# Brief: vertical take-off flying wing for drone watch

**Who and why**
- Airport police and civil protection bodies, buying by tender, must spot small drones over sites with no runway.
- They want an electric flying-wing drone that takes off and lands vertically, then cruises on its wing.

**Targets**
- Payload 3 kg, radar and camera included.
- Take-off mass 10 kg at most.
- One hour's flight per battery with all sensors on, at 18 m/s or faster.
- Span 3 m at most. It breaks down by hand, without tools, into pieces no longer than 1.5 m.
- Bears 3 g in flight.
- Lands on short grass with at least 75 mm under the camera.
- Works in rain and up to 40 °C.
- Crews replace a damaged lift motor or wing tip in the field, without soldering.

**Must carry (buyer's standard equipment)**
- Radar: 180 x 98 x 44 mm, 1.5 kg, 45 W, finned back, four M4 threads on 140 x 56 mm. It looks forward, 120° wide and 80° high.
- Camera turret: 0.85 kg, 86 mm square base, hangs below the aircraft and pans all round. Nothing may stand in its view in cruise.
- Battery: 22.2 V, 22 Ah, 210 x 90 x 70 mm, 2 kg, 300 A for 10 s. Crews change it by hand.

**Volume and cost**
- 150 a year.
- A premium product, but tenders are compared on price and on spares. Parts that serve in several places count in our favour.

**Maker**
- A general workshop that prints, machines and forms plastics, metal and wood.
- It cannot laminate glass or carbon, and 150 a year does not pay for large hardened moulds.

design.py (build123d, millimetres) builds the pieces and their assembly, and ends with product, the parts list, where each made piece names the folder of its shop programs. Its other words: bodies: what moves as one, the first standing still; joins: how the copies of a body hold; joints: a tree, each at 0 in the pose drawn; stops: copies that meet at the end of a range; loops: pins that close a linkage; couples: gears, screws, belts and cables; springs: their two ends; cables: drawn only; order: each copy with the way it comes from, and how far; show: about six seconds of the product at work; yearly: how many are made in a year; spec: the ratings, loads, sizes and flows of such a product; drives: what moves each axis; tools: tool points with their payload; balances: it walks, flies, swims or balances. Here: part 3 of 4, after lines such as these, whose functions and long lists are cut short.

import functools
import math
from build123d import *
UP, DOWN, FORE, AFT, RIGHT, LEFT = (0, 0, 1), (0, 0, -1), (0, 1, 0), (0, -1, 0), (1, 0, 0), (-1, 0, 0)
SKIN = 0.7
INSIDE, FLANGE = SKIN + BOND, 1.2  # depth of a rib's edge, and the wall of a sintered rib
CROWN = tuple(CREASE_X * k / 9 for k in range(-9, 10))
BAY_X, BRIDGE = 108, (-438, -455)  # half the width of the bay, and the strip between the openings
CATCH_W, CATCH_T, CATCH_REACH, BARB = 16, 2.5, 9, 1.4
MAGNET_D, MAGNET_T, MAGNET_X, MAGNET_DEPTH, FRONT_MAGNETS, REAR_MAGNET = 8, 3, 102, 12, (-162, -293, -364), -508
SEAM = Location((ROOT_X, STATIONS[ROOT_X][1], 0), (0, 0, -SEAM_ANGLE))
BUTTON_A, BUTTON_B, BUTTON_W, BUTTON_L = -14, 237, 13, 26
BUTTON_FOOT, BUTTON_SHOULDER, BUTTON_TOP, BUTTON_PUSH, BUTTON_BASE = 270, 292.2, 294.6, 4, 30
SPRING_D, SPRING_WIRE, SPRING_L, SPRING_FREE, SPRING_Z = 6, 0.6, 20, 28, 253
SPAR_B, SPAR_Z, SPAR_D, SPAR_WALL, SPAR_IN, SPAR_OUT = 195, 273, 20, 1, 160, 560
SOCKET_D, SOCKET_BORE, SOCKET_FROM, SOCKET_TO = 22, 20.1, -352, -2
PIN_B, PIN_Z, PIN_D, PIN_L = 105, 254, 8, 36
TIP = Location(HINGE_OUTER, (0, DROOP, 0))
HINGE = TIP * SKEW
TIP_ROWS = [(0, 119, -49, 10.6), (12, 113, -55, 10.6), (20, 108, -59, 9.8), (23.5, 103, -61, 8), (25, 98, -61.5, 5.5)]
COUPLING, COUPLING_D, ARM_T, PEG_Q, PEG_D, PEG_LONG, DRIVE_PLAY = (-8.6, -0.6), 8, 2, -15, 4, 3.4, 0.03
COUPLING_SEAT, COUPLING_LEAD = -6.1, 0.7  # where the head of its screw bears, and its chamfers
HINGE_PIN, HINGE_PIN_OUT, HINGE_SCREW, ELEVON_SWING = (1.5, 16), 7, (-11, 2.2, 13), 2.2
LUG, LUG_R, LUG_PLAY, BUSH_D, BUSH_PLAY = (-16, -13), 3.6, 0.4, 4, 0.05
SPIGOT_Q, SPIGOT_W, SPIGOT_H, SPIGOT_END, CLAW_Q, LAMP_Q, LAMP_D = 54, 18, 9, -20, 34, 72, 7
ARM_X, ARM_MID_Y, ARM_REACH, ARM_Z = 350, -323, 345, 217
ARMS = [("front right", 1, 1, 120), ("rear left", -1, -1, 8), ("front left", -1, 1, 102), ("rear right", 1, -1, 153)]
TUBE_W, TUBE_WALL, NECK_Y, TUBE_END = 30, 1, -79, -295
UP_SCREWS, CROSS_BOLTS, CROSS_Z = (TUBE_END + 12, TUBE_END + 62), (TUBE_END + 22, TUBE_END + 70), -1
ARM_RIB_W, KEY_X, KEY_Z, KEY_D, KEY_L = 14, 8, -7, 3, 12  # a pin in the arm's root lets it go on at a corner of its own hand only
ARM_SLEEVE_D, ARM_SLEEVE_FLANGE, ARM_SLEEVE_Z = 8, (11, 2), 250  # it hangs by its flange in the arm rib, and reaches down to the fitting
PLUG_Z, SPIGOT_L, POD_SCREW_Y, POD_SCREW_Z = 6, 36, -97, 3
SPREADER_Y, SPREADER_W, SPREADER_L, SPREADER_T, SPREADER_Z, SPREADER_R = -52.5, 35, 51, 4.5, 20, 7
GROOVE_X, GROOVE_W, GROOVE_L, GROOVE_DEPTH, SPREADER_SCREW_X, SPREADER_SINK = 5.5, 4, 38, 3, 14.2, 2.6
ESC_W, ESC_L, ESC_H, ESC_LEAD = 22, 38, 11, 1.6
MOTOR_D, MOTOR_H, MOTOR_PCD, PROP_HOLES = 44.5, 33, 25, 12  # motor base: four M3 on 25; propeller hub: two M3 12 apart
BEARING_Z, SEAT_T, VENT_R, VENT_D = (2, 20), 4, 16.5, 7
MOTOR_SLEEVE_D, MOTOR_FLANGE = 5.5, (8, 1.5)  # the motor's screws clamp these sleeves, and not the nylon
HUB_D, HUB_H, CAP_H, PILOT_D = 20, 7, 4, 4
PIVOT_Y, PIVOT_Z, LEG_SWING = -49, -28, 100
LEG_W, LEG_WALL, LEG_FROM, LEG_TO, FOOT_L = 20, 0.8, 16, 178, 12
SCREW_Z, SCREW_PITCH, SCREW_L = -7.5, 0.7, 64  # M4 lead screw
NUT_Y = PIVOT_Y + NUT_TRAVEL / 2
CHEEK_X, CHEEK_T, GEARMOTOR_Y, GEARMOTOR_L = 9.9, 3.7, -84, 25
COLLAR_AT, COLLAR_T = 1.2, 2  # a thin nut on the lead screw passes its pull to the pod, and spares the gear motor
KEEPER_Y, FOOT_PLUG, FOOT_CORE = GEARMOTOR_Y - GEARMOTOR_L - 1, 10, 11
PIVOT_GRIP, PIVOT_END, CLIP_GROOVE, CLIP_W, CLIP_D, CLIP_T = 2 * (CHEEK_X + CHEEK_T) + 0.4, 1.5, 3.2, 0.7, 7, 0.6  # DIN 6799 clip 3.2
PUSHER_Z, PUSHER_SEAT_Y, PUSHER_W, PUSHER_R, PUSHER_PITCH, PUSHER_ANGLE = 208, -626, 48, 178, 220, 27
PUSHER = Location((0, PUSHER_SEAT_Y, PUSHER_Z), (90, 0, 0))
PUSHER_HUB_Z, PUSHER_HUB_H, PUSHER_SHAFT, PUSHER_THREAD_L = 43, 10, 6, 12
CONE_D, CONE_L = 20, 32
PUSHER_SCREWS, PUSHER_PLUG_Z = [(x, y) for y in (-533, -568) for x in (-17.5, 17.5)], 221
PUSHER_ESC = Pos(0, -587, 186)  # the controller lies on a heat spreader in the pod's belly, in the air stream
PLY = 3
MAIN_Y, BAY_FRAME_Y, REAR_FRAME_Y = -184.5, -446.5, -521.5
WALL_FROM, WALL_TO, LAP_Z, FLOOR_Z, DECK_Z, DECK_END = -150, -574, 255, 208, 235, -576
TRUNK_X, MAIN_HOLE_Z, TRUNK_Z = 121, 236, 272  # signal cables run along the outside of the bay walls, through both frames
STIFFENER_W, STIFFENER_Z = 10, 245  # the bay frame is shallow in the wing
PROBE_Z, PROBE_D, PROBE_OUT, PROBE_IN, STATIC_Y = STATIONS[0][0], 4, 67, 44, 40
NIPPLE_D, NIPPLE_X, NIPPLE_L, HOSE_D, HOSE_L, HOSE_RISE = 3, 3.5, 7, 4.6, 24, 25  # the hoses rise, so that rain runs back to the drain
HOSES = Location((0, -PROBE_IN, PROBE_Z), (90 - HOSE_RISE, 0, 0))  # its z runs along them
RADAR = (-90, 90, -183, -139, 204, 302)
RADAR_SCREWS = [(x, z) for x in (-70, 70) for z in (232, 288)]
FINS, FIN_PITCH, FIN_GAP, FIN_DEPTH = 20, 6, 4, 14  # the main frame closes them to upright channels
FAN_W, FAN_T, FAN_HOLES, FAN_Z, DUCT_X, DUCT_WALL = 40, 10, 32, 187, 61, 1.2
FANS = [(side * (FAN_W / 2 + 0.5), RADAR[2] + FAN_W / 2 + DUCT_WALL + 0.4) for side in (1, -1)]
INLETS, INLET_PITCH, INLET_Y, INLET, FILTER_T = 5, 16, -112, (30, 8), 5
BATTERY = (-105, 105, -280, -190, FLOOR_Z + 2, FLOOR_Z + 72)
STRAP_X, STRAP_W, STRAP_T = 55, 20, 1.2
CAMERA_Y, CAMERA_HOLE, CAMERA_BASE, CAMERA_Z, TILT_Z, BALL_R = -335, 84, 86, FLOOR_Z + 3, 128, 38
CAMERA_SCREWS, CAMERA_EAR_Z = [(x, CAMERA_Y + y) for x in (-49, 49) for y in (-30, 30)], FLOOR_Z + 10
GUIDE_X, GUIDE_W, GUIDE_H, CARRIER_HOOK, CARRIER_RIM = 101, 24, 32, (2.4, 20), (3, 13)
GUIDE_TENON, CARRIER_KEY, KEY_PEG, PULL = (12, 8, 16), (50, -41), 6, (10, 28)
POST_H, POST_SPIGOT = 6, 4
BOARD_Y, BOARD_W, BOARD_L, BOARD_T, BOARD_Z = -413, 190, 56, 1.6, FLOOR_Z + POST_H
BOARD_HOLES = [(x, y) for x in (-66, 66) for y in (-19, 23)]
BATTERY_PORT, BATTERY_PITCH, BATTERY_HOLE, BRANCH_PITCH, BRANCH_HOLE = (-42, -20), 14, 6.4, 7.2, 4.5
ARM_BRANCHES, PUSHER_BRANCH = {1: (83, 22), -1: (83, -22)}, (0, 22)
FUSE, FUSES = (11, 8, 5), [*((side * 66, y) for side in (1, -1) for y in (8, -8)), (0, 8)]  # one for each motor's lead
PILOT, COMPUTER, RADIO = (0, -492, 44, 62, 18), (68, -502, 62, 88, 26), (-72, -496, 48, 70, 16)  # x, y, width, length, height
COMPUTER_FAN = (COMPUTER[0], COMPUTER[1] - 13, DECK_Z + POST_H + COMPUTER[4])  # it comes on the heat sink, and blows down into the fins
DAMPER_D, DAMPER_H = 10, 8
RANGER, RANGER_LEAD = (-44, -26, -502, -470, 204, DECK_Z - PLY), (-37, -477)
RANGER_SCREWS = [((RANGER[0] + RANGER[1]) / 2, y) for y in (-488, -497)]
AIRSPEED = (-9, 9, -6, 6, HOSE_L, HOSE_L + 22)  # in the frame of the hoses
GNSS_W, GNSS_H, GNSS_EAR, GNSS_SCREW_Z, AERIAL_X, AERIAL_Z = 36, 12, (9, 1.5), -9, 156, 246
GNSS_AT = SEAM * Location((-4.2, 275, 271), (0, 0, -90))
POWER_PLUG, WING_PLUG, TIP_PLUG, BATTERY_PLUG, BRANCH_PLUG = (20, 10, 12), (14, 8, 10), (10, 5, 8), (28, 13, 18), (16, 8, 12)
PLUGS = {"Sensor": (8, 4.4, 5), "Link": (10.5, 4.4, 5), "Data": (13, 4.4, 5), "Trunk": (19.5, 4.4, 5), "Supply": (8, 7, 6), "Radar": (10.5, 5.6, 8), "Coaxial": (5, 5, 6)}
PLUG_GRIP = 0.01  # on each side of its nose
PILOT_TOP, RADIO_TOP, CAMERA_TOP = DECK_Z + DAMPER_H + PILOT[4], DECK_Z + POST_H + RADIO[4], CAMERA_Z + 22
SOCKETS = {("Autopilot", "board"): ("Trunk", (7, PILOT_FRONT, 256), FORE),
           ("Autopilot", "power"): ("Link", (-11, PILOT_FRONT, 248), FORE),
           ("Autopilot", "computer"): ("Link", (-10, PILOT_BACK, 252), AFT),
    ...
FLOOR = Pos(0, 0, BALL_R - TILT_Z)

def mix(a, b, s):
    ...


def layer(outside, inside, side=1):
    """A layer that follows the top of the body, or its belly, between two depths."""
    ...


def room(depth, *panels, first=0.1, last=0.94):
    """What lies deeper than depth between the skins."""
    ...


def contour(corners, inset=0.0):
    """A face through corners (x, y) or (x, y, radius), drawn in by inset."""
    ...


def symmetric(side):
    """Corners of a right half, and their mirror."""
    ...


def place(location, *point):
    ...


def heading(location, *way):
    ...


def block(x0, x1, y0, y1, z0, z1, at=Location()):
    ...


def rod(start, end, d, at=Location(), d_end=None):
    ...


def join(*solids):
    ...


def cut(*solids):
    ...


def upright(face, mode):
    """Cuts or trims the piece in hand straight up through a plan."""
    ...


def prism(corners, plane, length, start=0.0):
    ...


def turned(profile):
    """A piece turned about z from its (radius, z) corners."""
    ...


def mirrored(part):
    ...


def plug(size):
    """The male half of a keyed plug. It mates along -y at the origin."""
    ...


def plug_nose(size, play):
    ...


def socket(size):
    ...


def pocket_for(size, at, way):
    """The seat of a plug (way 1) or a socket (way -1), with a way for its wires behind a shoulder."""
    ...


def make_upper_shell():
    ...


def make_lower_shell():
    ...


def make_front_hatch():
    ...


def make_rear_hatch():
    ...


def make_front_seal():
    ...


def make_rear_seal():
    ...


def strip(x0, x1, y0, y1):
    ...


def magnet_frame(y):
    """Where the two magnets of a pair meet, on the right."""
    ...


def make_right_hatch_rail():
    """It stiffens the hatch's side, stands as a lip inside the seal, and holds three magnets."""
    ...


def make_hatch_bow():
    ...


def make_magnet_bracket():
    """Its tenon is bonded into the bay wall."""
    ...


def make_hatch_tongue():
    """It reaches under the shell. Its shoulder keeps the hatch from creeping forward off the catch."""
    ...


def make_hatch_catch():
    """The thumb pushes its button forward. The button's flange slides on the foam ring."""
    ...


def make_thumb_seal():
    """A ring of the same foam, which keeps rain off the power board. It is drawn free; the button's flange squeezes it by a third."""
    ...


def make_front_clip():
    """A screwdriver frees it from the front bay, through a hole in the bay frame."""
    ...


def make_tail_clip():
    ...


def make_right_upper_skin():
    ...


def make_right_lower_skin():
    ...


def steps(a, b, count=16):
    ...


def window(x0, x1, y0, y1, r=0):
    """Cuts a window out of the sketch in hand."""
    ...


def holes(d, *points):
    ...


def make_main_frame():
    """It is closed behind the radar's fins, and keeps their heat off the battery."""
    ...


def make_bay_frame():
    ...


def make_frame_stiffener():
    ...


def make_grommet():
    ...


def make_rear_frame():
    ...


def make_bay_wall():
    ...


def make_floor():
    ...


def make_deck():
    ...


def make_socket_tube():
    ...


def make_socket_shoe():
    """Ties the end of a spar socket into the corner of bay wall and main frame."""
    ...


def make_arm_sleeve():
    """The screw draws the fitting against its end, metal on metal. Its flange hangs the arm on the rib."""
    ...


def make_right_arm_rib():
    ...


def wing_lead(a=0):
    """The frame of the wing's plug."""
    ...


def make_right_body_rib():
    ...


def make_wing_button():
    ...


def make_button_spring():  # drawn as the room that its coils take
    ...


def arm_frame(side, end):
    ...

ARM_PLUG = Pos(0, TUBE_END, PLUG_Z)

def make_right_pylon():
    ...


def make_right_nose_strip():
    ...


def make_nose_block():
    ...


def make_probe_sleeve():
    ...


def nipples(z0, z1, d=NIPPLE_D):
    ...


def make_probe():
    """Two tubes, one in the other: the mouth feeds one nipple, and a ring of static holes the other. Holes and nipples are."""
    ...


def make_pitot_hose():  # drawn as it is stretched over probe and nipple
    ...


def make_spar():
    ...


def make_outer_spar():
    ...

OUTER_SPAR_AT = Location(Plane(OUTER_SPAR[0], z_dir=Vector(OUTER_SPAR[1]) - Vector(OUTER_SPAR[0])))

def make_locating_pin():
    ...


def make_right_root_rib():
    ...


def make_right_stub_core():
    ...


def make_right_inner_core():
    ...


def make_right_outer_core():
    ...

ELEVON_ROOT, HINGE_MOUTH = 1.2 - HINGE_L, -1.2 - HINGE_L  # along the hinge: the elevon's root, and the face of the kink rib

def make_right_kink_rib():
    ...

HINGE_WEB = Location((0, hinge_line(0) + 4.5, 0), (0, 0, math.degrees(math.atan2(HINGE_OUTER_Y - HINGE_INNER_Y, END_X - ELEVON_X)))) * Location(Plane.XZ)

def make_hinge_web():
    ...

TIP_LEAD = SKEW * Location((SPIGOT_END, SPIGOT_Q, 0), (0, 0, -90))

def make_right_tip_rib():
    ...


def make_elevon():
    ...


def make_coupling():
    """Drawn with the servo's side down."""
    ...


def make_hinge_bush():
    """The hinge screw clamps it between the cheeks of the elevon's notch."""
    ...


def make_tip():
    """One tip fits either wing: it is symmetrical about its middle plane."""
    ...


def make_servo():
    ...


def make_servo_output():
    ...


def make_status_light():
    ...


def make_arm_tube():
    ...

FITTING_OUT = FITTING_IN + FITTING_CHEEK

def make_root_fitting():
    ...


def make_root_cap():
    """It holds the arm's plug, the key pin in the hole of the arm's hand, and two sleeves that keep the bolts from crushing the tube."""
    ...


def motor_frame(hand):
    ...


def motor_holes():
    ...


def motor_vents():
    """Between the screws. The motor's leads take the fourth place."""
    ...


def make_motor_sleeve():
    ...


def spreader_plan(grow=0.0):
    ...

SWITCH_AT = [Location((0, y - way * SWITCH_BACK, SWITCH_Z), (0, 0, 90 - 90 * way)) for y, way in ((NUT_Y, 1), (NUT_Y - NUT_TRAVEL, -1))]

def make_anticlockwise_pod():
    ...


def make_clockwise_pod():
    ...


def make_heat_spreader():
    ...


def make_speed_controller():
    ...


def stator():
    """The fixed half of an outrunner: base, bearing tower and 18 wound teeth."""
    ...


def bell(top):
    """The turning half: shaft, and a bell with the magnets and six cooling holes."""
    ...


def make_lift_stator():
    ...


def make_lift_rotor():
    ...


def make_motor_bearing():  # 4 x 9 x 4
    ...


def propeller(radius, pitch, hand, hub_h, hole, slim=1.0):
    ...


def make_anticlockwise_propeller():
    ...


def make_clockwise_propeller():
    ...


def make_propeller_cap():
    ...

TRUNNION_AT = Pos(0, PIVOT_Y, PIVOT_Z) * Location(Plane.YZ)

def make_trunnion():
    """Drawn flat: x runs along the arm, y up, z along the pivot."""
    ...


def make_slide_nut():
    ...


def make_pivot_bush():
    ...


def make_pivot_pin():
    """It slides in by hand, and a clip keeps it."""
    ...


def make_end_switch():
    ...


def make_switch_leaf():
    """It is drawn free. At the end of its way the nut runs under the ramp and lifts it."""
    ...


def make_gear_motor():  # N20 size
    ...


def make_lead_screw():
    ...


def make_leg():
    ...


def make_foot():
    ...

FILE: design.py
# ---------------------------------------------------------------- Pusher

PUSHER_FRONT_Y = REAR_FRAME_Y - PLY / 2
PUSHER_PLUG = Location((0, PUSHER_FRONT_Y, PUSHER_PLUG_Z), (0, 0, 180))


def make_pusher_pod():
    top, half = DECK_Z - PLY, PUSHER_W / 2

    def hull(wall, y0, y1, lid):
        def section(y):
            low = PUSHER_Z - half + 6 * ((y - PUSHER_SEAT_Y) / (PUSHER_FRONT_Y - PUSHER_SEAT_Y)) ** 2 + wall
            return (Plane.XZ.offset(-y) * contour([(wall - half, lid), (wall - half, low, half - wall - 0.5), (half - wall, low, half - wall - 0.5),
                                                   (half - wall, lid)])).wire()
        return Solid.make_loft([section(y) for y in steps(y0, y1, 2)])
    w, h = POWER_PLUG[0] / 2 + 1.5, POWER_PLUG[1] / 2 + 1.4
    inside = [*(block(math.copysign(13, x), math.copysign(30, x), y - 4.5, y + 4.5, top - 9, top + 5) for x, y in PUSHER_SCREWS),
              block(-w, w, -1, POWER_PLUG[2] + 1.5, -h, 20, PUSHER_PLUG), block(-30, 30, PUSHER_FRONT_Y + 1, PUSHER_FRONT_Y - 7, top - 4, top + 5)]
    with BuildPart() as pod:
        add(hull(0, PUSHER_FRONT_Y, PUSHER_SEAT_Y, top))
        cut(hull(1.4, PUSHER_FRONT_Y + 0.5, PUSHER_SEAT_Y + SEAT_T, top + 2).cut(*inside), pocket_for(POWER_PLUG, PUSHER_PLUG, 1))
        cut([rod((x, y, top), (x, y, top - 7), 4) for x, y in PUSHER_SCREWS])
        join(PUSHER_ESC * prism(spreader_plan(0.2), Plane.XY, 8.5))
        cut(block(-30, 30, -SPREADER_L / 2 - 0.2, SPREADER_L / 2 + 0.2, -10, 0, PUSHER_ESC), block(-8, 8, -30, 30, 2.4, 12, PUSHER_ESC),
            block(-ESC_W / 2 - 0.2, ESC_W / 2 + 0.2, -ESC_L / 2 - 0.2, ESC_L / 2 + 0.2, 0, 12, PUSHER_ESC))
        cut([rod((x, 0, 0), (x, 0, 6.4), 1.7, PUSHER_ESC) for x in (SPREADER_SCREW_X, -SPREADER_SCREW_X)])
        cut([rod((x, y, 1), (x, y, -5), MOTOR_SLEEVE_D + 0.2, PUSHER) for x, y in motor_holes()], rod((0, 0, 1), (0, 0, -5), 11, PUSHER),
            block(-6, 6, -19.6, -15.4, -5, 1, PUSHER))
        cut([rod((x, y, 1), (x, y, -5), VENT_D + 2, PUSHER) for x, y in motor_vents()])
    return pod.part


def make_pusher_stator():
    return stator()


def make_pusher_rotor():
    end = PUSHER_HUB_Z + PUSHER_HUB_H + PUSHER_THREAD_L
    return bell([(HUB_D / 2, PUSHER_HUB_Z), (PUSHER_SHAFT / 2, PUSHER_HUB_Z), (PUSHER_SHAFT / 2, end), (0, end)])


def make_pusher_propeller():
    return propeller(PUSHER_R, PUSHER_PITCH, -1, PUSHER_HUB_H, PUSHER_SHAFT + 0.1, slim=0.75)


CONE_BORE, CONE_BAR_Z = PUSHER_THREAD_L + 3, 22
CONE_PROFILE = [(CONE_D / 2, 0), (CONE_D / 2, 3), (2, CONE_L - 1), (1, CONE_L)]


def make_spinner():
    """It is the propeller's nut, and the motor's turning draws it tight."""
    with BuildPart() as cone:
        add(turned([(PUSHER_SHAFT / 2, 0), *CONE_PROFILE, (0, CONE_L), (0, CONE_BORE + 2), (2.5, CONE_BORE + 2), (2.5, CONE_BORE - 1),
                    (PUSHER_SHAFT / 2, CONE_BORE - 1)]))
        cut(rod((0, -10, CONE_BAR_Z), (0, 10, CONE_BAR_Z), 2.5))  # for a tommy bar
    return cone.part


# ---------------------------------------------------------------- Equipment

def cased(size, radius=3):
    with BuildPart() as case:
        add(block(*size))
        fillet(case.edges().filter_by(Axis.Z), radius)
    return case.part


def socket_frame(point, way):
    up = Vector(RIGHT if way == UP else UP)
    return Location(Plane(point, x_dir=Vector(way).cross(up), z_dir=up))


def cut_sockets(unit):
    cut([socket_frame(*where) * plug_nose(PLUGS[kind], -PLUG_GRIP) for (name, _), (kind, *where) in SOCKETS.items() if name == unit])


def make_radar():
    _, _, y0, _, z0, z1 = RADAR
    with BuildPart() as radar:
        add(block(*RADAR))
        fillet(radar.edges().filter_by(Axis.Y), 8)
        with Locations((0, y0, (z0 + z1) / 2)), GridLocations(FIN_PITCH, 0, FINS, 1):
            Box(FIN_GAP, 2 * FIN_DEPTH, z1 - z0, mode=Mode.SUBTRACT)
        cut([rod((x, y0, z), (x, y0 + 10, z), 4) for x, z in RADAR_SCREWS])
        cut_sockets("Radar")
    return radar.part


def fan_screws():
    return [(x + side * FAN_HOLES / 2, y - FAN_HOLES / 2) for x, y in FANS for side in (1, -1)]


def make_fan_duct():
    """It stands on the belly under the radar. Above its shelf it gathers the air from the fins, and below it leads that to the outlet."""
    y0, y1, half, top = RADAR[2], RADAR[3], FANS[0][0] + FAN_W / 2 + 0.3, RADAR[4] - 0.4

    def hull(wall):
        side = [(half + DUCT_WALL - wall, 170), (half + DUCT_WALL - wall, FAN_Z + FAN_T - 2 + wall), (DUCT_X + DUCT_WALL - wall, top - 3 + wall), (DUCT_X + DUCT_WALL - wall, top + wall)]
        return prism(symmetric(side), Plane.XZ, y1 - y0 - 2 * wall, wall - y1)
    with BuildPart() as duct:
        add(hull(0))
        cut(hull(DUCT_WALL))
        join(block(-half, half, y0, y1, FAN_Z - 1.5, FAN_Z))
        cut([rod((x, y, 170), (x, y, FAN_Z), FAN_W - 2) for x, y in FANS])
        for x, y in fan_screws():
            join(rod((x, y, FAN_Z - 6.5), (x, y, FAN_Z), 6))
            cut(rod((x, y, FAN_Z - 7), (x, y, FAN_Z), 2.3))
        cut([block(side * half, side * 70, FANS[0][1] + 8.5, FANS[0][1] + 11.5, FAN_Z + 4, FAN_Z + 7) for side in (1, -1)])  # for the fans' leads
        add(room(INSIDE, CROWN), mode=Mode.INTERSECT)
    return duct.part


def make_fan():
    with BuildPart() as fan:
        with BuildSketch():
            RectangleRounded(FAN_W, FAN_W, 3)
            Circle(FAN_W / 2 - 1, mode=Mode.SUBTRACT)
            Circle(10)
            with PolarLocations(14.5, 7):
                Rectangle(10.5, 1.2)
            with GridLocations(FAN_HOLES, FAN_HOLES, 2, 2):
                Circle(1.7, mode=Mode.SUBTRACT)
        extrude(amount=FAN_T)
    return fan.part


def make_air_filter():
    half, length = INLETS * INLET_PITCH / 2 + 1, INLET[0] / 2 + 4
    with BuildPart() as pad:
        add(layer(SKIN, SKIN + FILTER_T, -1))
        upright(strip(-half, half, INLET_Y - length, INLET_Y + length), Mode.INTERSECT)
    return pad.part


def make_battery():
    """The pack comes with a webbing handle, which stands up between the straps."""
    loop = lambda t: symmetric([(STRAP_X - 17 - t, BATTERY[5] - 1), (STRAP_X - 27 - t, BATTERY[5] + 26 - t, 12 - t)])
    with BuildPart() as battery:
        add(block(*BATTERY))
        fillet(battery.edges().filter_by(Axis.X), 4)
        with BuildSketch(Plane.XZ.offset(-(BATTERY[2] + BATTERY[3]) / 2)):
            add(contour(loop(0)))
            add(contour(loop(2)), mode=Mode.SUBTRACT)
        extrude(amount=STRAP_W / 2, both=True)
    return battery.part


def make_battery_tray():
    x, y0, y1, wall, top = BATTERY[1] + 0.3, BATTERY[2], BATTERY[3], 2.4, FLOOR_Z + 9
    stop = lambda face, way: [(face, FLOOR_Z), (face + way * wall, FLOOR_Z), (face + way * wall, top), (face + way, top), (face, top - 2)]
    with BuildPart() as tray:
        with BuildSketch(Plane.XY.offset(FLOOR_Z)):
            add(contour(symmetric([(x + wall, y0 + 3, 3), (x + wall, y1 - 3, 3)])))
            add(contour(symmetric([(40, y0 - 1), (40, y0 + 4)])))
            for x0, x1 in ((-96, -68), (-34, 34), (68, 96)):
                window(x0, x1, y0 + 14, y1 - 14, 6)
        extrude(amount=BATTERY[4] - FLOOR_Z)
        join([prism(stop(side * x, side), Plane.XZ, 70, 10 - y1) for side in (1, -1)], prism(stop(y0 - 0.3, -1), Plane.YZ, 80, -40))
    return tray.part


def make_battery_strap():
    loop = lambda t: [(BATTERY[2] - t, FLOOR_Z - PLY - t, 0.1 + t), (BATTERY[3] + t, FLOOR_Z - PLY - t, 0.1 + t), (BATTERY[3] + t, BATTERY[5] + t, 4 + t),
                      (BATTERY[2] - t, BATTERY[5] + t, 4 + t)]
    with BuildPart() as strap:
        with BuildSketch(Plane.YZ):
            add(contour(loop(STRAP_T)))
            add(contour(loop(0)), mode=Mode.SUBTRACT)
        extrude(amount=STRAP_W / 2, both=True)
    return strap.part


def make_carrier_guide():
    """It lies against the bay wall, with x pointing at the wall."""
    half = GUIDE_W / 2
    with BuildPart() as guide:
        join(prism(symmetric([(half + 2, BAY_X), (half + 2, GUIDE_X - 4), (half + 0.8, GUIDE_X - 4), (half, GUIDE_X - 3), (half, GUIDE_X + 0.9)]),
                   Plane.XY.rotated((0, 0, -90)), GUIDE_H))
        cut(block(GUIDE_X + 2.4, BAY_X - 1.2, -half, half, -1, GUIDE_H + 1),
            block(GUIDE_X - 1, GUIDE_X + 4, -CARRIER_HOOK[1] / 2 - 0.4, CARRIER_HOOK[1] / 2 + 0.4, GUIDE_H - 12, GUIDE_H - 4.3))
        w, h, z = GUIDE_TENON
        join(block(BAY_X, BAY_X + PLY, -w / 2, w / 2, z - h / 2, z + h / 2))
    return guide.part

def make_camera_carrier():
    half, top = GUIDE_W / 2 - 0.3, GUIDE_H - 4.7
    x = GUIDE_X + 0.8
    t, width = CARRIER_HOOK
    # Each hook runs on into a pull that stands clear of the wall, with a lip for the finger to lift by.
    pull, end = x - PULL[0], GUIDE_H + PULL[1]
    hook = [(x - t - 5, 0), (x, 0), (x, top - 6), (x + 0.1 + BARB, top - 0.8), (x + 0.1 + BARB, top), (x, top), (x, GUIDE_H, 3), (pull, GUIDE_H + PULL[0], 1),
            (pull, end - 4), (pull + 2, end - 2), (pull + 2, end), (pull - t, end), (pull - t, GUIDE_H + PULL[0] - 1, 3), (x - t, GUIDE_H - 1, 1),
            (x - t, 7, 4), (x - t - 5, 3)]
    rim_t, rim_h = CARRIER_RIM
    side = [(58, 47, 8), (58, 30, 10), (GUIDE_X - 10, half, 10), (x, half)]
    plan = symmetric([*[(u, -v, *r) for u, v, *r in side], *side[::-1]])
    with BuildPart() as carrier:
        # The rim carries the camera's weight out to the hooks, and ends short of them so that they can spring.
        with BuildSketch():
            add(contour(plan))
            add(contour(plan, rim_t), mode=Mode.SUBTRACT)
            Rectangle(2 * (GUIDE_X - 13), 2 * CAMERA_BASE, mode=Mode.INTERSECT)
        extrude(amount=rim_h)
        with BuildSketch():
            add(contour(plan))
            Circle(CAMERA_HOLE / 2 - 1.5, mode=Mode.SUBTRACT)
            holes(22, (62, 0), (-62, 0))
        extrude(amount=CAMERA_Z - FLOOR_Z)
        for turn in (0, 180):
            join(Rot(0, 0, turn) * prism(hook, Plane.XZ, width, -width / 2))
        with Locations([(sx, sy - CAMERA_Y) for sx, sy in CAMERA_SCREWS]):
            Cylinder(4, CAMERA_EAR_Z - FLOOR_Z, align=(Align.CENTER, Align.CENTER, Align.MIN))
        cut([rod((sx, sy - CAMERA_Y, 1), (sx, sy - CAMERA_Y, 20), 2.3) for sx, sy in CAMERA_SCREWS])
        join(rod((*CARRIER_KEY, 0), (*CARRIER_KEY, -PLY - 2), KEY_PEG, d_end=KEY_PEG - 1.5))  # turned round, it stands on the floor and the hooks can't catch
    return carrier.part


def make_camera_base():
    half = CAMERA_BASE / 2
    with BuildPart() as base:
        add(cased((-half, half, CAMERA_Y - half, CAMERA_Y + half, CAMERA_Z, CAMERA_TOP), 8))
        join(block(-54, 54, CAMERA_Y - 35, CAMERA_Y + 35, CAMERA_EAR_Z, CAMERA_EAR_Z + 2))
        cut([rod((x, y, CAMERA_Z), (x, y, CAMERA_Z + 20), 3.2) for x, y in CAMERA_SCREWS])
        cut(rod((0, CAMERA_Y, CAMERA_Z), (0, CAMERA_Y, CAMERA_Z + 10), 30.1), rod((0, CAMERA_Y, CAMERA_Z + 10), (0, CAMERA_Y, CAMERA_Z + 14.1), 36.1))
        cut_sockets("Camera base")
    return base.part


def make_camera_yoke():
    top = CAMERA_Z - TILT_Z
    with BuildPart() as yoke:
        add(turned([(0, -16), (39.5, -16, 6), (39.5, 50, 3), (26, 58), (26, top - 0.3), (15, top - 0.3), (15, top + 10.05), (18, top + 10.05), (18, top + 14),
                    (0, top + 14)]))
        cut(rod((-27.5, 0, 0), (27.5, 0, 0), 2 * BALL_R + 2), block(-27.5, 27.5, -50, 50, -50, 30), rod((-34, 0, 0), (34, 0, 0), 12.1))
    return yoke.part


def make_camera_ball():
    with BuildPart() as ball:
        Sphere(BALL_R, rotation=(0, 90, 0))
        Box(54, 2 * BALL_R - 8, 2 * BALL_R + 2, mode=Mode.INTERSECT)
        join(rod((-33.9, 0, 0), (33.9, 0, 0), 12))
        cut(rod((-7, 31, 4), (-7, 40, 4), 14), rod((8, 31, -4), (8, 40, -4), 13))
    return ball.part


def unit_holes(unit, edge=4):
    x, y, w, length, _ = unit
    return [(x + sx * (w / 2 - edge), y + sy * (length / 2 - edge)) for sx in (1, -1) for sy in (1, -1)]


def finned_unit(name, unit, fins):
    x, y, w, length, h = unit
    z = DECK_Z + POST_H
    with BuildPart() as case:
        add(cased((x - w / 2, x + w / 2, y - length / 2, y + length / 2, z, z + h)))
        cut([block(x + 5 * k - 1.5, x + 5 * k + 1.5, y - length, y + length, z + h - fins, z + h) for k in range(-(w // 10) + 2, w // 10 - 1)])
        for hx, hy in unit_holes(unit):
            cut(rod((hx, hy, z), (hx, hy, z + h), 3.2), rod((hx, hy, z + 1.6), (hx, hy, z + h), 12))
        cut_sockets(name)
    return case.part


def make_computer():
    return finned_unit("Computer", COMPUTER, 10)


def make_radio():
    return finned_unit("Radio", RADIO, 5)


def make_autopilot():
    x, y, w, length, h = PILOT
    with BuildPart() as autopilot:
        add(cased((x - w / 2, x + w / 2, y - length / 2, y + length / 2, PILOT_TOP - h, PILOT_TOP), 4))
        cut_sockets("Autopilot")
    return autopilot.part


def make_damper():
    r = DAMPER_D / 2
    return turned([(0, 0), (r, 0), (r, 1.5), (r - 1.5, DAMPER_H / 2), (r, DAMPER_H - 1.5), (r, DAMPER_H), (0, DAMPER_H)])


def make_standoff():
    r = POST_SPIGOT / 2
    return turned([(0, -2.5), (r - 0.3, -2.5), (r, -2.2), (r, 0), (6, 0), (6, 0.6), (2.75, 0.6), (2.75, POST_H), (1.5, POST_H), (1.5, 0.6), (0, 0.6)])


BRANCHES = [*((side * ARM_BRANCHES[end][0], ARM_BRANCHES[end][1]) for _, side, end, _ in ARMS), PUSHER_BRANCH]


def poles(port, pitch):
    """Plus and minus of a socket on the board."""
    return [(port[0] + side * pitch / 2, port[1]) for side in (1, -1)]


def make_power_board():
    with BuildPart() as board:
        with BuildSketch():
            RectangleRounded(BOARD_W, BOARD_L, 3)
            holes(3.2, *BOARD_HOLES)
            holes(BATTERY_HOLE, *poles(BATTERY_PORT, BATTERY_PITCH))
            holes(BRANCH_HOLE, *(pole for branch in BRANCHES for pole in poles(branch, BRANCH_PITCH)))
        extrude(amount=BOARD_T)
    return board.part


def make_branch_fuse():
    with BuildPart() as fuse:
        Box(*FUSE, align=(Align.CENTER, Align.CENTER, Align.MIN))
    return fuse.part


def make_range_sensor():
    with BuildPart() as sensor:
        add(cased(RANGER))
        x, y = (RANGER[0] + RANGER[1]) / 2, (RANGER[2] + RANGER[3]) / 2
        cut([rod((x, y + dy, RANGER[4]), (x, y + dy, RANGER[4] + 1.5), 12) for dy in (-7.5, 7.5)])
        cut([rod((x, y, RANGER[5]), (x, y, RANGER[5] - 6.5), 3) for x, y in RANGER_SCREWS])
    return sensor.part


def make_airspeed_sensor():
    with BuildPart() as sensor:
        add(block(*AIRSPEED, HOSES))
        join(nipples(HOSE_L - NIPPLE_L, HOSE_L))
        cut(nipples(HOSE_L - NIPPLE_L, HOSE_L + 2, 1.6))
        cut_sockets("Airspeed sensor")
    return sensor.part


GNSS_SOCKET = Location((0, -GNSS_W, 0), (0, 0, 180))


def make_satellite_antenna():
    z, (width, t) = GNSS_SCREW_Z, GNSS_EAR
    with BuildPart() as receiver:
        add(cased((-GNSS_W / 2, GNSS_W / 2, -GNSS_W, t, -GNSS_H / 2, GNSS_H / 2), 2))
        join(block(-width / 2, width / 2, 0, t, z - 3, 0))
        cut(rod((0, -1, z), (0, t, z), 2.4), GNSS_SOCKET * plug_nose(PLUGS["Link"], -PLUG_GRIP))
    return receiver.part


def make_radio_antenna():
    with BuildPart() as antenna:
        Box(44, 3, 12, align=(Align.CENTER, Align.MAX, Align.CENTER))
    return antenna.part


def make_power_plug():
    return plug(POWER_PLUG)


def make_power_socket():
    return socket(POWER_PLUG)


def make_wing_plug():
    return plug(WING_PLUG)


def make_wing_socket():
    return socket(WING_PLUG)


def make_tip_plug():
    return plug(TIP_PLUG)


def make_tip_socket():
    return socket(TIP_PLUG)


def make_battery_plug():
    return plug(BATTERY_PLUG)


def board_socket(size, pitch, hole):
    """It stands on the board, with two pins soldered through it."""
    with BuildPart() as piece:
        join(socket(size), [rod((x, -size[2], 0), (x, -size[2] - BOARD_T - 1, 0), hole - 0.3) for x, _ in poles((0, 0), pitch)])
    return piece.part


def make_battery_socket():
    return board_socket(BATTERY_PLUG, BATTERY_PITCH, BATTERY_HOLE)


def make_branch_plug():
    return plug(BRANCH_PLUG)


def make_branch_socket():
    return board_socket(BRANCH_PLUG, BRANCH_PITCH, BRANCH_HOLE)


# ---------------------------------------------------------------- The left side

def make_left_upper_skin():
    return mirrored(make_right_upper_skin())


def make_left_lower_skin():
    return mirrored(make_right_lower_skin())


def make_left_arm_rib():
    return mirrored(make_right_arm_rib())


def make_left_body_rib():
    return mirrored(make_right_body_rib())


def make_left_pylon():
    return mirrored(make_right_pylon())


def make_left_root_rib():
    return mirrored(make_right_root_rib())


def make_left_kink_rib():
    return mirrored(make_right_kink_rib())


def make_left_tip_rib():
    return mirrored(make_right_tip_rib())


def make_left_stub_core():
    return mirrored(make_right_stub_core())


def make_left_inner_core():
    return mirrored(make_right_inner_core())


def make_left_outer_core():
    return mirrored(make_right_outer_core())


def make_left_hatch_rail():
    return mirrored(make_right_hatch_rail())


def make_left_nose_strip():
    return mirrored(make_right_nose_strip())


# ---------------------------------------------------------------- Standard parts

def screw(d, length, head_d, head_h, key, dome=0.0):
    """A socket screw with its head on z = 0."""
    r, rim = d / 2, head_d / 2
    head = [(rim, 0), (rim, 0.25), (mix(rim, dome, 0.4), head_h * 0.7), (dome, head_h)] if dome else [(rim, 0), (rim, head_h - 0.3), (rim - 0.3, head_h)]
    with BuildPart() as piece:
        add(turned([(0, -length), (r - 0.12 * d, -length), (r, 0.12 * d - length), (r, 0), *head, (0, head_h)]))
        with BuildSketch(Plane.XY.offset(head_h)):
            RegularPolygon(key / 2, 6, major_radius=False)
        extrude(amount=-0.55 * head_h, mode=Mode.SUBTRACT)
    return piece.part


def cap_screw(length):  # ISO 4762 M3
    return screw(3, length, 5.5, 3, 2.5)


def button_screw(length, d=3):  # ISO 7380
    return screw(d, length, 1.9 * d, 0.55 * d, d / 2 + 0.5, dome=0.42 * d)


def countersunk_screw(length):  # ISO 10642 M4
    with BuildPart() as piece:
        add(turned([(0, -length), (1.6, -length), (2, 0.4 - length), (2, -2.48), (4.48, 0), (0, 0)]))
        with BuildSketch():
            RegularPolygon(1.25, 6, major_radius=False)
        extrude(amount=-1.7, mode=Mode.SUBTRACT)
    return piece.part


def tapping_screw(d, length):
    with BuildPart() as piece:
        add(turned([(0, -length), (0.1 * d, -length), (d / 2, 0.8 * d - length), (d / 2, 0), (0.95 * d, 0), (0.95 * d, 0.48 * d), (0.62 * d, 0.83 * d),
                    (0, 0.83 * d)]))
        with BuildSketch(Plane.XY.offset(0.83 * d)):
            Rectangle(d, 0.22 * d)
            Rectangle(0.22 * d, d)
        extrude(amount=-0.45 * d, mode=Mode.SUBTRACT)
    return piece.part


def make_lock_nut():  # ISO 10511 M3
    with BuildPart() as nut:
        with BuildSketch():
            RegularPolygon(2.75, 6, major_radius=False)
        extrude(amount=2.4)
        Cylinder(2.5, 4, align=(Align.CENTER, Align.CENTER, Align.MIN))
        Hole(1.5)
    return nut.part


def make_thrust_collar():  # ISO 4035 M4
    with BuildPart() as nut:
        with BuildSketch():
            RegularPolygon(3.5, 6, major_radius=False)
            Circle(2, mode=Mode.SUBTRACT)
        extrude(amount=COLLAR_T)
    return nut.part


def insert(d, length):
    return turned([(d / 2, -length), (d / 2 + 0.5, -length), (d / 2 + 0.5, 0), (d / 2, 0)])


def make_magnet():
    return turned([(0, 0), (MAGNET_D / 2, 0), (MAGNET_D / 2, MAGNET_T), (0, MAGNET_T)])


def make_pivot_clip():  # DIN 6799
    with BuildPart() as clip:
        with BuildSketch():
            Circle(CLIP_D / 2)
            Circle(CLIP_GROOVE / 2, mode=Mode.SUBTRACT)
            Rectangle(0.85 * CLIP_GROOVE, CLIP_D, align=(Align.CENTER, Align.MIN), mode=Mode.SUBTRACT)
        extrude(amount=CLIP_T)
    return clip.part


def dowel(d, length):
    return turned([(0, 0), (0.4 * d, 0), (d / 2, 0.1 * d), (d / 2, length - 0.1 * d), (0.4 * d, length), (0, length)])


# ---------------------------------------------------------------- Where the copies go

HERE, OVER = [Location()], Rot(180, 0, 0)
ACROSS, LENGTHWISE, FORWARD = Location(Plane.XZ), Location(Plane.YZ), Rot(-90, 0, 0)


def both(at, even="z"):
    """A place on the right, and the place on the left for a piece that is symmetrical across its own axis even."""
    flip = lambda v: Vector(-v.X, v.Y, v.Z)
    x, z = flip(heading(at, 1, 0, 0)), flip(heading(at, 0, 0, 1))
    return [at, Location(Plane(flip(at.position), x_dir=-x if even == "x" else x, z_dir=-z if even == "z" else z))]


def on_axis(frame, *point):
    """For a round piece that lies along x of a frame."""
    return both(frame * Pos(*point) * LENGTHWISE, "y")


def each(frames, *places):
    return [frame * at for frame in frames for at in places]


def copies(part, places):
    return [FLOOR * at * part for at in places]


ARM_AT = [arm_frame(side, end) for _, side, end, _ in ARMS]
MOTOR_AT = [at * motor_frame(side * end) for at, (_, side, end, _) in zip(ARM_AT, ARMS)]
ROTOR_AT = [at * Rot(0, 0, arm[3]) for at, arm in zip(MOTOR_AT, ARMS)]
PUSHER_ROTOR = PUSHER * Rot(0, 0, PUSHER_ANGLE)
PIVOT, SCREW_START = Pos(0, PIVOT_Y, PIVOT_Z), Pos(0, GEARMOTOR_Y, SCREW_Z)
CAMERA_AT, TURRET_AT, BOARD_AT = Pos(0, CAMERA_Y, FLOOR_Z), Pos(0, CAMERA_Y, TILT_Z), Pos(0, BOARD_Y, BOARD_Z)
POSTS = [(x, BOARD_Y + y, FLOOR_Z) for x, y in BOARD_HOLES] + [(x, y, DECK_Z) for unit in (COMPUTER, RADIO) for x, y in unit_holes(unit)]
SPREADER_AT = [*each(ARM_AT, Pos(0, SPREADER_Y, SPREADER_Z)), PUSHER_ESC * OVER]
MOTOR_SLEEVE_AT = each([*MOTOR_AT, PUSHER], *(Pos(x, y, -SEAT_T) * OVER for x, y in motor_holes()))
MAGNET_AT = [at for y in (*FRONT_MAGNETS, REAR_MAGNET) for at in both(magnet_frame(y), "y")]
AERIAL_AT = Pos(AERIAL_X, MAIN_Y - PLY / 2, AERIAL_Z)
LAMP_AT = TIP * Pos(TIP_ROWS[-1][0] - 8.5, LAMP_Q, 0)


def on_board(port, size):
    return BOARD_AT * Location((*port, BOARD_T + size[2]), (90, 0, 0))


def plug_places(kind):
    return [socket_frame(*where) for name, *where in SOCKETS.values() if name == kind]


def sideways(x, y, z):
    """Two places that face each other across the arm, with z pointing outward."""
    return [Location((side * x, y, z), (0, side * 90, 0)) for side in (1, -1)]


if __name__ == "__main__":
    assembly = Compound(children=[
        *copies(make_upper_shell(), HERE),  # Upper shell
        *copies(make_lower_shell(), HERE),  # Lower shell
        *copies(make_front_hatch(), HERE),  # Front hatch
        *copies(make_rear_hatch(), HERE),  # Rear hatch
        *copies(make_front_seal(), HERE),  # Front seal
        *copies(make_rear_seal(), HERE),  # Rear seal
        *copies(make_thumb_seal(), HERE),  # Thumb seal
        *copies(make_hatch_tongue(), HERE),  # Hatch tongue
        *copies(make_hatch_catch(), HERE),  # Hatch catch
        *copies(make_front_clip(), HERE),  # Front clip
        *copies(make_tail_clip(), HERE),  # Tail clip
        *copies(make_right_hatch_rail(), HERE),  # Right hatch rail
        *copies(make_left_hatch_rail(), HERE),  # Left hatch rail
        *copies(make_hatch_bow(), HERE),  # Hatch bow
        *copies(make_magnet(), MAGNET_AT),  # Hatch magnet
        *copies(make_magnet_bracket(), MAGNET_AT),  # Magnet bracket
        *copies(make_magnet(), each(MAGNET_AT, OVER)),  # Bay magnet
        *copies(make_main_frame(), [Pos(0, MAIN_Y, 0) * ACROSS]),  # Main frame
        *copies(make_bay_frame(), [Pos(0, BAY_FRAME_Y, 0) * ACROSS]),  # Bay frame
        *copies(make_frame_stiffener(), on_axis(Location(), BAY_X + PLY + 1, BAY_FRAME_Y + (PLY + STIFFENER_W) / 2, STIFFENER_Z)),  # Frame stiffener
        *copies(make_grommet(), [Pos(side * TRUNK_X, y, z) * ACROSS for y, z in ((MAIN_Y, MAIN_HOLE_Z), (BAY_FRAME_Y, TRUNK_Z)) for side in (1, -1)]),  # Grommet
        *copies(make_rear_frame(), [Pos(0, REAR_FRAME_Y, 0) * ACROSS]),  # Rear frame
        *copies(make_bay_wall(), both(Pos(BAY_X + PLY / 2, 0, 0) * LENGTHWISE)),  # Bay wall
        *copies(make_floor(), [Pos(0, 0, FLOOR_Z - PLY / 2)]),  # Floor
        *copies(make_deck(), [Pos(0, 0, DECK_Z - PLY / 2)]),  # Deck
        *copies(make_socket_tube(), on_axis(SEAM, SOCKET_FROM, SPAR_B, SPAR_Z)),  # Socket tube
        *copies(make_socket_shoe(), both(Pos(0, 0, SPAR_Z))),  # Socket shoe
        *copies(make_right_arm_rib(), HERE),  # Right arm rib
        *copies(make_left_arm_rib(), HERE),  # Left arm rib
        *copies(make_right_body_rib(), HERE),  # Right body rib
        *copies(make_left_body_rib(), HERE),  # Left body rib
        *copies(make_right_stub_core(), HERE),  # Right stub core
        *copies(make_left_stub_core(), HERE),  # Left stub core
        *copies(make_right_pylon(), HERE),  # Right pylon
        *copies(make_left_pylon(), HERE),  # Left pylon
        *copies(make_wing_button(), both(SEAM * Pos(BUTTON_A, BUTTON_B, BUTTON_FOOT), "x")),  # Wing button
        *copies(make_button_spring(), both(SEAM * Pos(BUTTON_A, BUTTON_B, SPRING_Z), "x")),  # Button spring
        *copies(make_wing_socket(), both(wing_lead())),  # Wing socket
        *copies(make_nose_block(), HERE),  # Nose block
        *copies(make_right_nose_strip(), HERE),  # Right nose strip
        *copies(make_left_nose_strip(), HERE),  # Left nose strip
        *copies(make_probe_sleeve(), [Pos(0, 0, PROBE_Z) * FORWARD]),  # Probe sleeve
        *copies(make_probe(), HERE),  # Probe
        *copies(make_pitot_hose(), [HOSES * Pos(side * NIPPLE_X, 0, 0) for side in (1, -1)]),  # Pitot hose

        *copies(make_right_upper_skin(), HERE),  # Right upper skin
        *copies(make_right_lower_skin(), HERE),  # Right lower skin
        *copies(make_left_upper_skin(), HERE),  # Left upper skin
        *copies(make_left_lower_skin(), HERE),  # Left lower skin
        *copies(make_spar(), on_axis(SEAM, -SPAR_IN, SPAR_B, SPAR_Z)),  # Spar
        *copies(make_outer_spar(), both(OUTER_SPAR_AT, "x")),  # Outer spar
        *copies(make_locating_pin(), on_axis(SEAM, -PIN_L / 2, PIN_B, PIN_Z)),  # Locating pin
        *copies(make_right_root_rib(), HERE),  # Right root rib
        *copies(make_left_root_rib(), HERE),  # Left root rib
        *copies(make_right_inner_core(), HERE),  # Right inner core
        *copies(make_left_inner_core(), HERE),  # Left inner core
        *copies(make_right_outer_core(), HERE),  # Right outer core
        *copies(make_left_outer_core(), HERE),  # Left outer core
        *copies(make_right_kink_rib(), HERE),  # Right kink rib
        *copies(make_left_kink_rib(), HERE),  # Left kink rib
        *copies(make_right_tip_rib(), HERE),  # Right tip rib
        *copies(make_left_tip_rib(), HERE),  # Left tip rib
        *copies(make_hinge_web(), both(HINGE_WEB)),  # Hinge web
        *copies(make_wing_plug(), both(wing_lead())),  # Wing plug
        *copies(make_elevon(), both(TIP)),  # Elevon
        *copies(make_coupling(), each(both(HINGE), Location(Plane((COUPLING[1], 0, 0), x_dir=FORE, z_dir=LEFT)))),  # Coupling
        *copies(screw(2, 6, 3.8, 2, 1.5), each(both(HINGE), Location((COUPLING_SEAT, 0, 0), (0, -90, 0)))),  # Coupling screw
        *copies(dowel(*HINGE_PIN), on_axis(HINGE, ELEVON_ROOT - HINGE_PIN_OUT, 0, 0)),  # Hinge pin
        *copies(tapping_screw(*HINGE_SCREW[1:]), on_axis(HINGE, HINGE_SCREW[0], 0, 0)),  # Hinge screw
        *copies(make_hinge_bush(), on_axis(HINGE, LUG[0] - LUG_PLAY, 0, 0)),  # Hinge bush
        *copies(make_tip(), both(TIP)),  # Tip
        *copies(make_servo(), both(HINGE)),  # Servo
        *copies(make_servo_output(), both(HINGE)),  # Servo output
        *copies(make_status_light(), on_axis(LAMP_AT, 0, 0, 0)),  # Status light
        *copies(make_tip_plug(), both(TIP * TIP_LEAD)),  # Tip plug
        *copies(make_tip_socket(), both(TIP * TIP_LEAD)),  # Tip socket

        *copies(make_root_fitting(), ARM_AT),  # Root fitting
        *copies(make_arm_sleeve(), each(ARM_AT, *(Pos(0, y, ARM_SLEEVE_Z - ARM_Z) for y in UP_SCREWS))),  # Arm sleeve
        *copies(countersunk_screw(16), each(ARM_AT, *(Pos(0, y, TUBE_W / 2) * OVER for y in UP_SCREWS))),  # Fitting screw
        *copies(make_arm_tube(), ARM_AT),  # Arm tube
        *copies(cap_screw(40), each(ARM_AT, *(sideways(FITTING_OUT, y, CROSS_Z)[0] for y in CROSS_BOLTS))),  # Arm bolt
        *copies(make_lock_nut(), each(ARM_AT, *(sideways(FITTING_OUT, y, CROSS_Z)[1] for y in CROSS_BOLTS))),  # Arm nut
        *copies(make_root_cap(), ARM_AT),  # Root cap
        *copies(dowel(KEY_D, KEY_L), [at * Pos(side * end * KEY_X, TUBE_END - KEY_L / 2, KEY_Z) * FORWARD for at, (_, side, end, _) in zip(ARM_AT, ARMS)]),  # Key pin
        *copies(make_power_plug(), [*each(ARM_AT, ARM_PLUG), PUSHER_PLUG]),  # Power plug
        *copies(make_power_socket(), [*each(ARM_AT, ARM_PLUG), PUSHER_PLUG]),  # Power socket
        *copies(make_anticlockwise_pod(), ARM_AT[:2]),  # Anticlockwise pod
        *copies(make_clockwise_pod(), ARM_AT[2:]),  # Clockwise pod
        *copies(tapping_screw(2.9, 9.5), each(ARM_AT, *sideways(TUBE_W / 2, POD_SCREW_Y, POD_SCREW_Z))),  # Pod screw
        *copies(make_speed_controller(), [*each(ARM_AT, Pos(0, SPREADER_Y, SPREADER_Z - ESC_H)), PUSHER_ESC]),  # Speed controller
        *copies(make_heat_spreader(), SPREADER_AT),  # Heat spreader
        *copies(tapping_screw(2.2, 6.5), each(SPREADER_AT, *(Pos(side * SPREADER_SCREW_X, 0, SPREADER_T - SPREADER_SINK) for side in (1, -1)))),  # Spreader screw
        *copies(make_lift_stator(), MOTOR_AT),  # Lift stator
        *copies(make_lift_rotor(), ROTOR_AT),  # Lift rotor
        *copies(make_motor_bearing(), each(MOTOR_AT, *(Pos(0, 0, z) for z in BEARING_Z))),  # Lift motor bearing
        *copies(make_motor_sleeve(), MOTOR_SLEEVE_AT),  # Motor sleeve
        *copies(cap_screw(10), each(MOTOR_SLEEVE_AT, Pos(0, 0, MOTOR_FLANGE[1]))),  # Motor screw
        *copies(make_anticlockwise_propeller(), each(ROTOR_AT[:2], Pos(0, 0, MOTOR_H))),  # Anticlockwise propeller
        *copies(make_clockwise_propeller(), each(ROTOR_AT[2:], Pos(0, 0, MOTOR_H))),  # Clockwise propeller
        *copies(make_propeller_cap(), each(ROTOR_AT, Pos(0, 0, MOTOR_H + HUB_H))),  # Propeller cap
        *copies(button_screw(16), each(ROTOR_AT, *(Pos(0, side * PROP_HOLES / 2, MOTOR_H + HUB_H + CAP_H) for side in (1, -1)))),  # Propeller screw
        *copies(make_gear_motor(), each(ARM_AT, SCREW_START)),  # Gear motor
        *copies(make_lead_screw(), each(ARM_AT, SCREW_START * FORWARD)),  # Lead screw
        *copies(make_thrust_collar(), each(ARM_AT, SCREW_START * FORWARD * Pos(0, 0, COLLAR_AT))),  # Thrust collar
        *copies(dowel(2, 16), each(ARM_AT, Pos(0, KEEPER_Y, SCREW_Z - 6.3))),  # Keeper pin
        *copies(make_slide_nut(), each(ARM_AT, Pos(0, NUT_Y, SCREW_Z) * LENGTHWISE)),  # Slide nut
        *copies(make_end_switch(), each(ARM_AT, *SWITCH_AT)),  # End switch
        *copies(make_switch_leaf(), each(ARM_AT, *SWITCH_AT)),  # Switch leaf
        *copies(make_trunnion(), each(ARM_AT, TRUNNION_AT)),  # Trunnion
        *copies(make_pivot_bush(), each(ARM_AT, *(at * OVER for at in sideways(CHEEK_X, PIVOT_Y, PIVOT_Z)))),  # Pivot bush
        *copies(make_pivot_pin(), each(ARM_AT, PIVOT * Pos(CHEEK_X + CHEEK_T, 0, 0) * LENGTHWISE)),  # Pivot pin
        *copies(make_pivot_clip(), each(ARM_AT, PIVOT * Pos(CHEEK_X + CHEEK_T - PIVOT_GRIP - CLIP_T - 0.05, 0, 0) * LENGTHWISE)),  # Pivot clip
        *copies(make_leg(), each(ARM_AT, PIVOT)),  # Leg
        *copies(make_foot(), each(ARM_AT, PIVOT * Pos(0, -LEG_TO, 0) * FORWARD)),  # Foot

        *copies(make_pusher_pod(), HERE),  # Pusher pod
        *copies(insert(3, 4), [Pos(x, y, DECK_Z - PLY) for x, y in PUSHER_SCREWS]),  # Pusher insert
        *copies(button_screw(8), [Pos(x, y, DECK_Z) for x, y in PUSHER_SCREWS]),  # Pusher screw
        *copies(make_pusher_stator(), [PUSHER]),  # Pusher stator
        *copies(make_pusher_rotor(), [PUSHER_ROTOR]),  # Pusher rotor
        *copies(make_motor_bearing(), [PUSHER * Pos(0, 0, z) for z in BEARING_Z]),  # Pusher motor bearing
        *copies(make_pusher_propeller(), [PUSHER_ROTOR * Pos(0, 0, PUSHER_HUB_Z + PUSHER_HUB_H) * OVER]),  # Pusher propeller
        *copies(make_spinner(), [PUSHER_ROTOR * Pos(0, 0, PUSHER_HUB_Z + PUSHER_HUB_H)]),  # Spinner

        *copies(make_standoff(), [Pos(*p) for p in POSTS]),  # Standoff
        *copies(button_screw(6), [Pos(x, y, z + POST_H + BOARD_T) for x, y, z in POSTS]),  # Standoff screw
        *copies(make_power_board(), [BOARD_AT]),  # Power board
        *copies(make_branch_fuse(), [BOARD_AT * Pos(x, y, BOARD_T) for x, y in FUSES]),  # Branch fuse
        *copies(make_computer(), HERE),  # Computer
        *copies(make_fan(), [Pos(*COMPUTER_FAN)]),  # Computer fan
        *copies(make_radio(), HERE),  # Radio
        *copies(make_autopilot(), HERE),  # Autopilot
        *copies(make_damper(), [Pos(x, y, DECK_Z) for x, y in unit_holes(PILOT, 6)]),  # Damper
        *copies(make_range_sensor(), HERE),  # Range sensor
        *copies(button_screw(8), [Pos(x, y, DECK_Z) for x, y in RANGER_SCREWS]),  # Sensor screw
        *copies(make_airspeed_sensor(), HERE),  # Airspeed sensor
        *copies(make_satellite_antenna(), both(GNSS_AT, "x")),  # Satellite antenna
        *copies(tapping_screw(2.2, 6.5), both(GNSS_AT * Pos(0, GNSS_EAR[1], GNSS_SCREW_Z) * FORWARD, "x")),  # Antenna screw
        *copies(make_radio_antenna(), both(AERIAL_AT, "x")),  # Radio antenna
        *copies(make_radar(), HERE),  # Radar
        *copies(button_screw(10, 4), [Pos(x, MAIN_Y - PLY / 2, z) * ACROSS for x, z in RADAR_SCREWS]),  # Radar screw
        *copies(make_fan_duct(), HERE),  # Fan duct
        *copies(make_fan(), [Pos(x, y, FAN_Z) for x, y in FANS]),  # Fan
        *copies(tapping_screw(2.9, 16), [Pos(x, y, FAN_Z + FAN_T) for x, y in fan_screws()]),  # Fan screw
        *copies(make_air_filter(), HERE),  # Air filter
        *copies(make_battery_tray(), HERE),  # Battery tray
        *copies(make_battery(), HERE),  # Battery
        *copies(make_battery_strap(), [Pos(side * STRAP_X, 0, 0) for side in (1, -1)]),  # Battery strap
        *copies(plug(PLUGS["Sensor"]), plug_places("Sensor")),  # Sensor plug
        *copies(plug(PLUGS["Link"]), plug_places("Link") + each(both(GNSS_AT, "x"), GNSS_SOCKET)),  # Link plug
        *copies(plug(PLUGS["Data"]), plug_places("Data")),  # Data plug
        *copies(plug(PLUGS["Trunk"]), plug_places("Trunk")),  # Trunk plug
        *copies(plug(PLUGS["Supply"]), plug_places("Supply")),  # Supply plug

        *copies(plug(PLUGS["Radar"]), plug_places("Radar")),  # Radar plug
        *copies(plug(PLUGS["Coaxial"]), plug_places("Coaxial")),  # Coaxial plug
        *copies(make_branch_plug(), [on_board(port, BRANCH_PLUG) for port in BRANCHES]),  # Branch plug
        *copies(make_branch_socket(), [on_board(port, BRANCH_PLUG) for port in BRANCHES]),  # Branch socket
        *copies(make_battery_plug(), [on_board(BATTERY_PORT, BATTERY_PLUG)]),  # Battery plug
        *copies(make_battery_socket(), [on_board(BATTERY_PORT, BATTERY_PLUG)]),  # Battery socket
        *copies(make_carrier_guide(), [CAMERA_AT * Rot(0, 0, turn) for turn in (0, 180)]),  # Carrier guide
        *copies(make_camera_carrier(), [CAMERA_AT]),  # Camera carrier
        *copies(make_camera_base(), HERE),  # Camera base
        *copies(make_camera_yoke(), [TURRET_AT]),  # Camera yoke
        *copies(make_camera_ball(), [TURRET_AT]),  # Camera ball
        *copies(tapping_screw(2.9, 9.5), [Pos(x, y, CAMERA_EAR_Z + 2) for x, y in CAMERA_SCREWS]),  # Camera screw
    ])


# ---------------------------------------------------------------- Wiring
# Rails
#   22.2 V, 113 A in hover at 10 kg, 285 A for seconds: battery, through its slow 150 A fuse and the anti-spark plug that is the isolator (8 AWG), to the board's shunt
#   22.2 V, 28 A each in hover at 10 kg: four lift controllers, set to draw 60 A at most, and the pusher's, 40 A (14 AWG, 60 A plugs), each behind a fast 60 A fuse on the board; three phases run on to each motor
#   22.2 V: the radar, 2.5 A at most behind a 5 A fuse; the four leg bridges, held to 0.19 A each, behind a 2 A fuse
#   12 V, 3 A: step-down on the board, for the computer with its fan, radio (through the computer's lead), camera and the radar's two fans
#   7.4 V, 3 A, twice: each wing has a step-down of its own, for its servo (0.3 A in flight, 1.1 A stalled) and its light
#   5 V, 3 A: step-down on the board, for autopilot, satellite receivers, air data and range sensor, and the legs' logic
# Signals
#   The autopilot's 6-core lead carries 5 V and the readings of current and voltage. Its 13-core trunk carries five throttles, two servos, the lights,
#   legs up and legs down, and back from the board "all up" and "all down". It takes its heading from the compasses in the satellite receivers.
#   Each arm's 7-core cable holds throttle, two grounds, the two leads of the leg motor, and the lines of the two end switches.
#   Each switch makes its own bridge brake, so no leg runs onto its stop under power. The autopilot lands on "all down".
#   Each wing's 4-core cable holds 7.4 V, ground, the servo signal and the light's line.
#   Radar, camera and radio talk to the computer, and that to the autopilot.
# Stop: there is no button. The controllers cut out when the autopilot disarms or their signal is lost.

RED, BLUE, LEAD, SIGNAL = "red rubber", "blue rubber", "black rubber", "grey rubber"
BATTERY_D, POWER_D, PHASE_D, CORE_D, TWIN_D, THIN_D, BEND, PHASES = 6, 3.4, 3.2, 3, 1.6, 1.2, 3.2, (-3.3, 0, 3.3)


def cable(d, finish, *corners, at=Location(), side=1, body="frame"):
    """Straight runs between corners, joined by bends of BEND diameters' radius."""
    points = [place(FLOOR * at, *c) for c in corners]
    points = [Vector(side * p.X, p.Y, p.Z) for p in points]
    ways = [(b - a).normalized() for a, b in zip(points, points[1:])]
    through = [(points[0], ways[0])]
    for p, before, after in zip(points[1:], ways, ways[1:]):
        reach = BEND * d * math.tan(math.radians(before.get_angle(after)) / 2)
        through += [(p - before * reach, before), (p + after * reach, after)]
    through.append((points[-1], ways[-1]))
    through = [a for a, b in zip(through, through[1:]) if (b[0] - a[0]).length > 0.3] + through[-1:]
    return {"d": d, "finish": finish, "through": [[body, [round(v, 2) for v in p], [round(v, 4) for v in way]] for p, way in through]}


def drop(port, z, plugged=(0, 0, 0)):
    """Comes down from the height z to a port of the power board, or to the back of a mated plug of this size."""
    return (port[0], BOARD_Y + port[1], z), (port[0], BOARD_Y + port[1], BOARD_Z + BOARD_T + 2 * plugged[2])


def coil(angle, radius):
    """Two slack turns in the arm's tube, so that the pod can be drawn out of it."""
    return [(radius * math.cos(math.radians(angle + 90 * k)), CROSS_BOLTS[1] + 17 + 9.5 * k, radius * math.sin(math.radians(angle + 90 * k))) for k in range(9)]
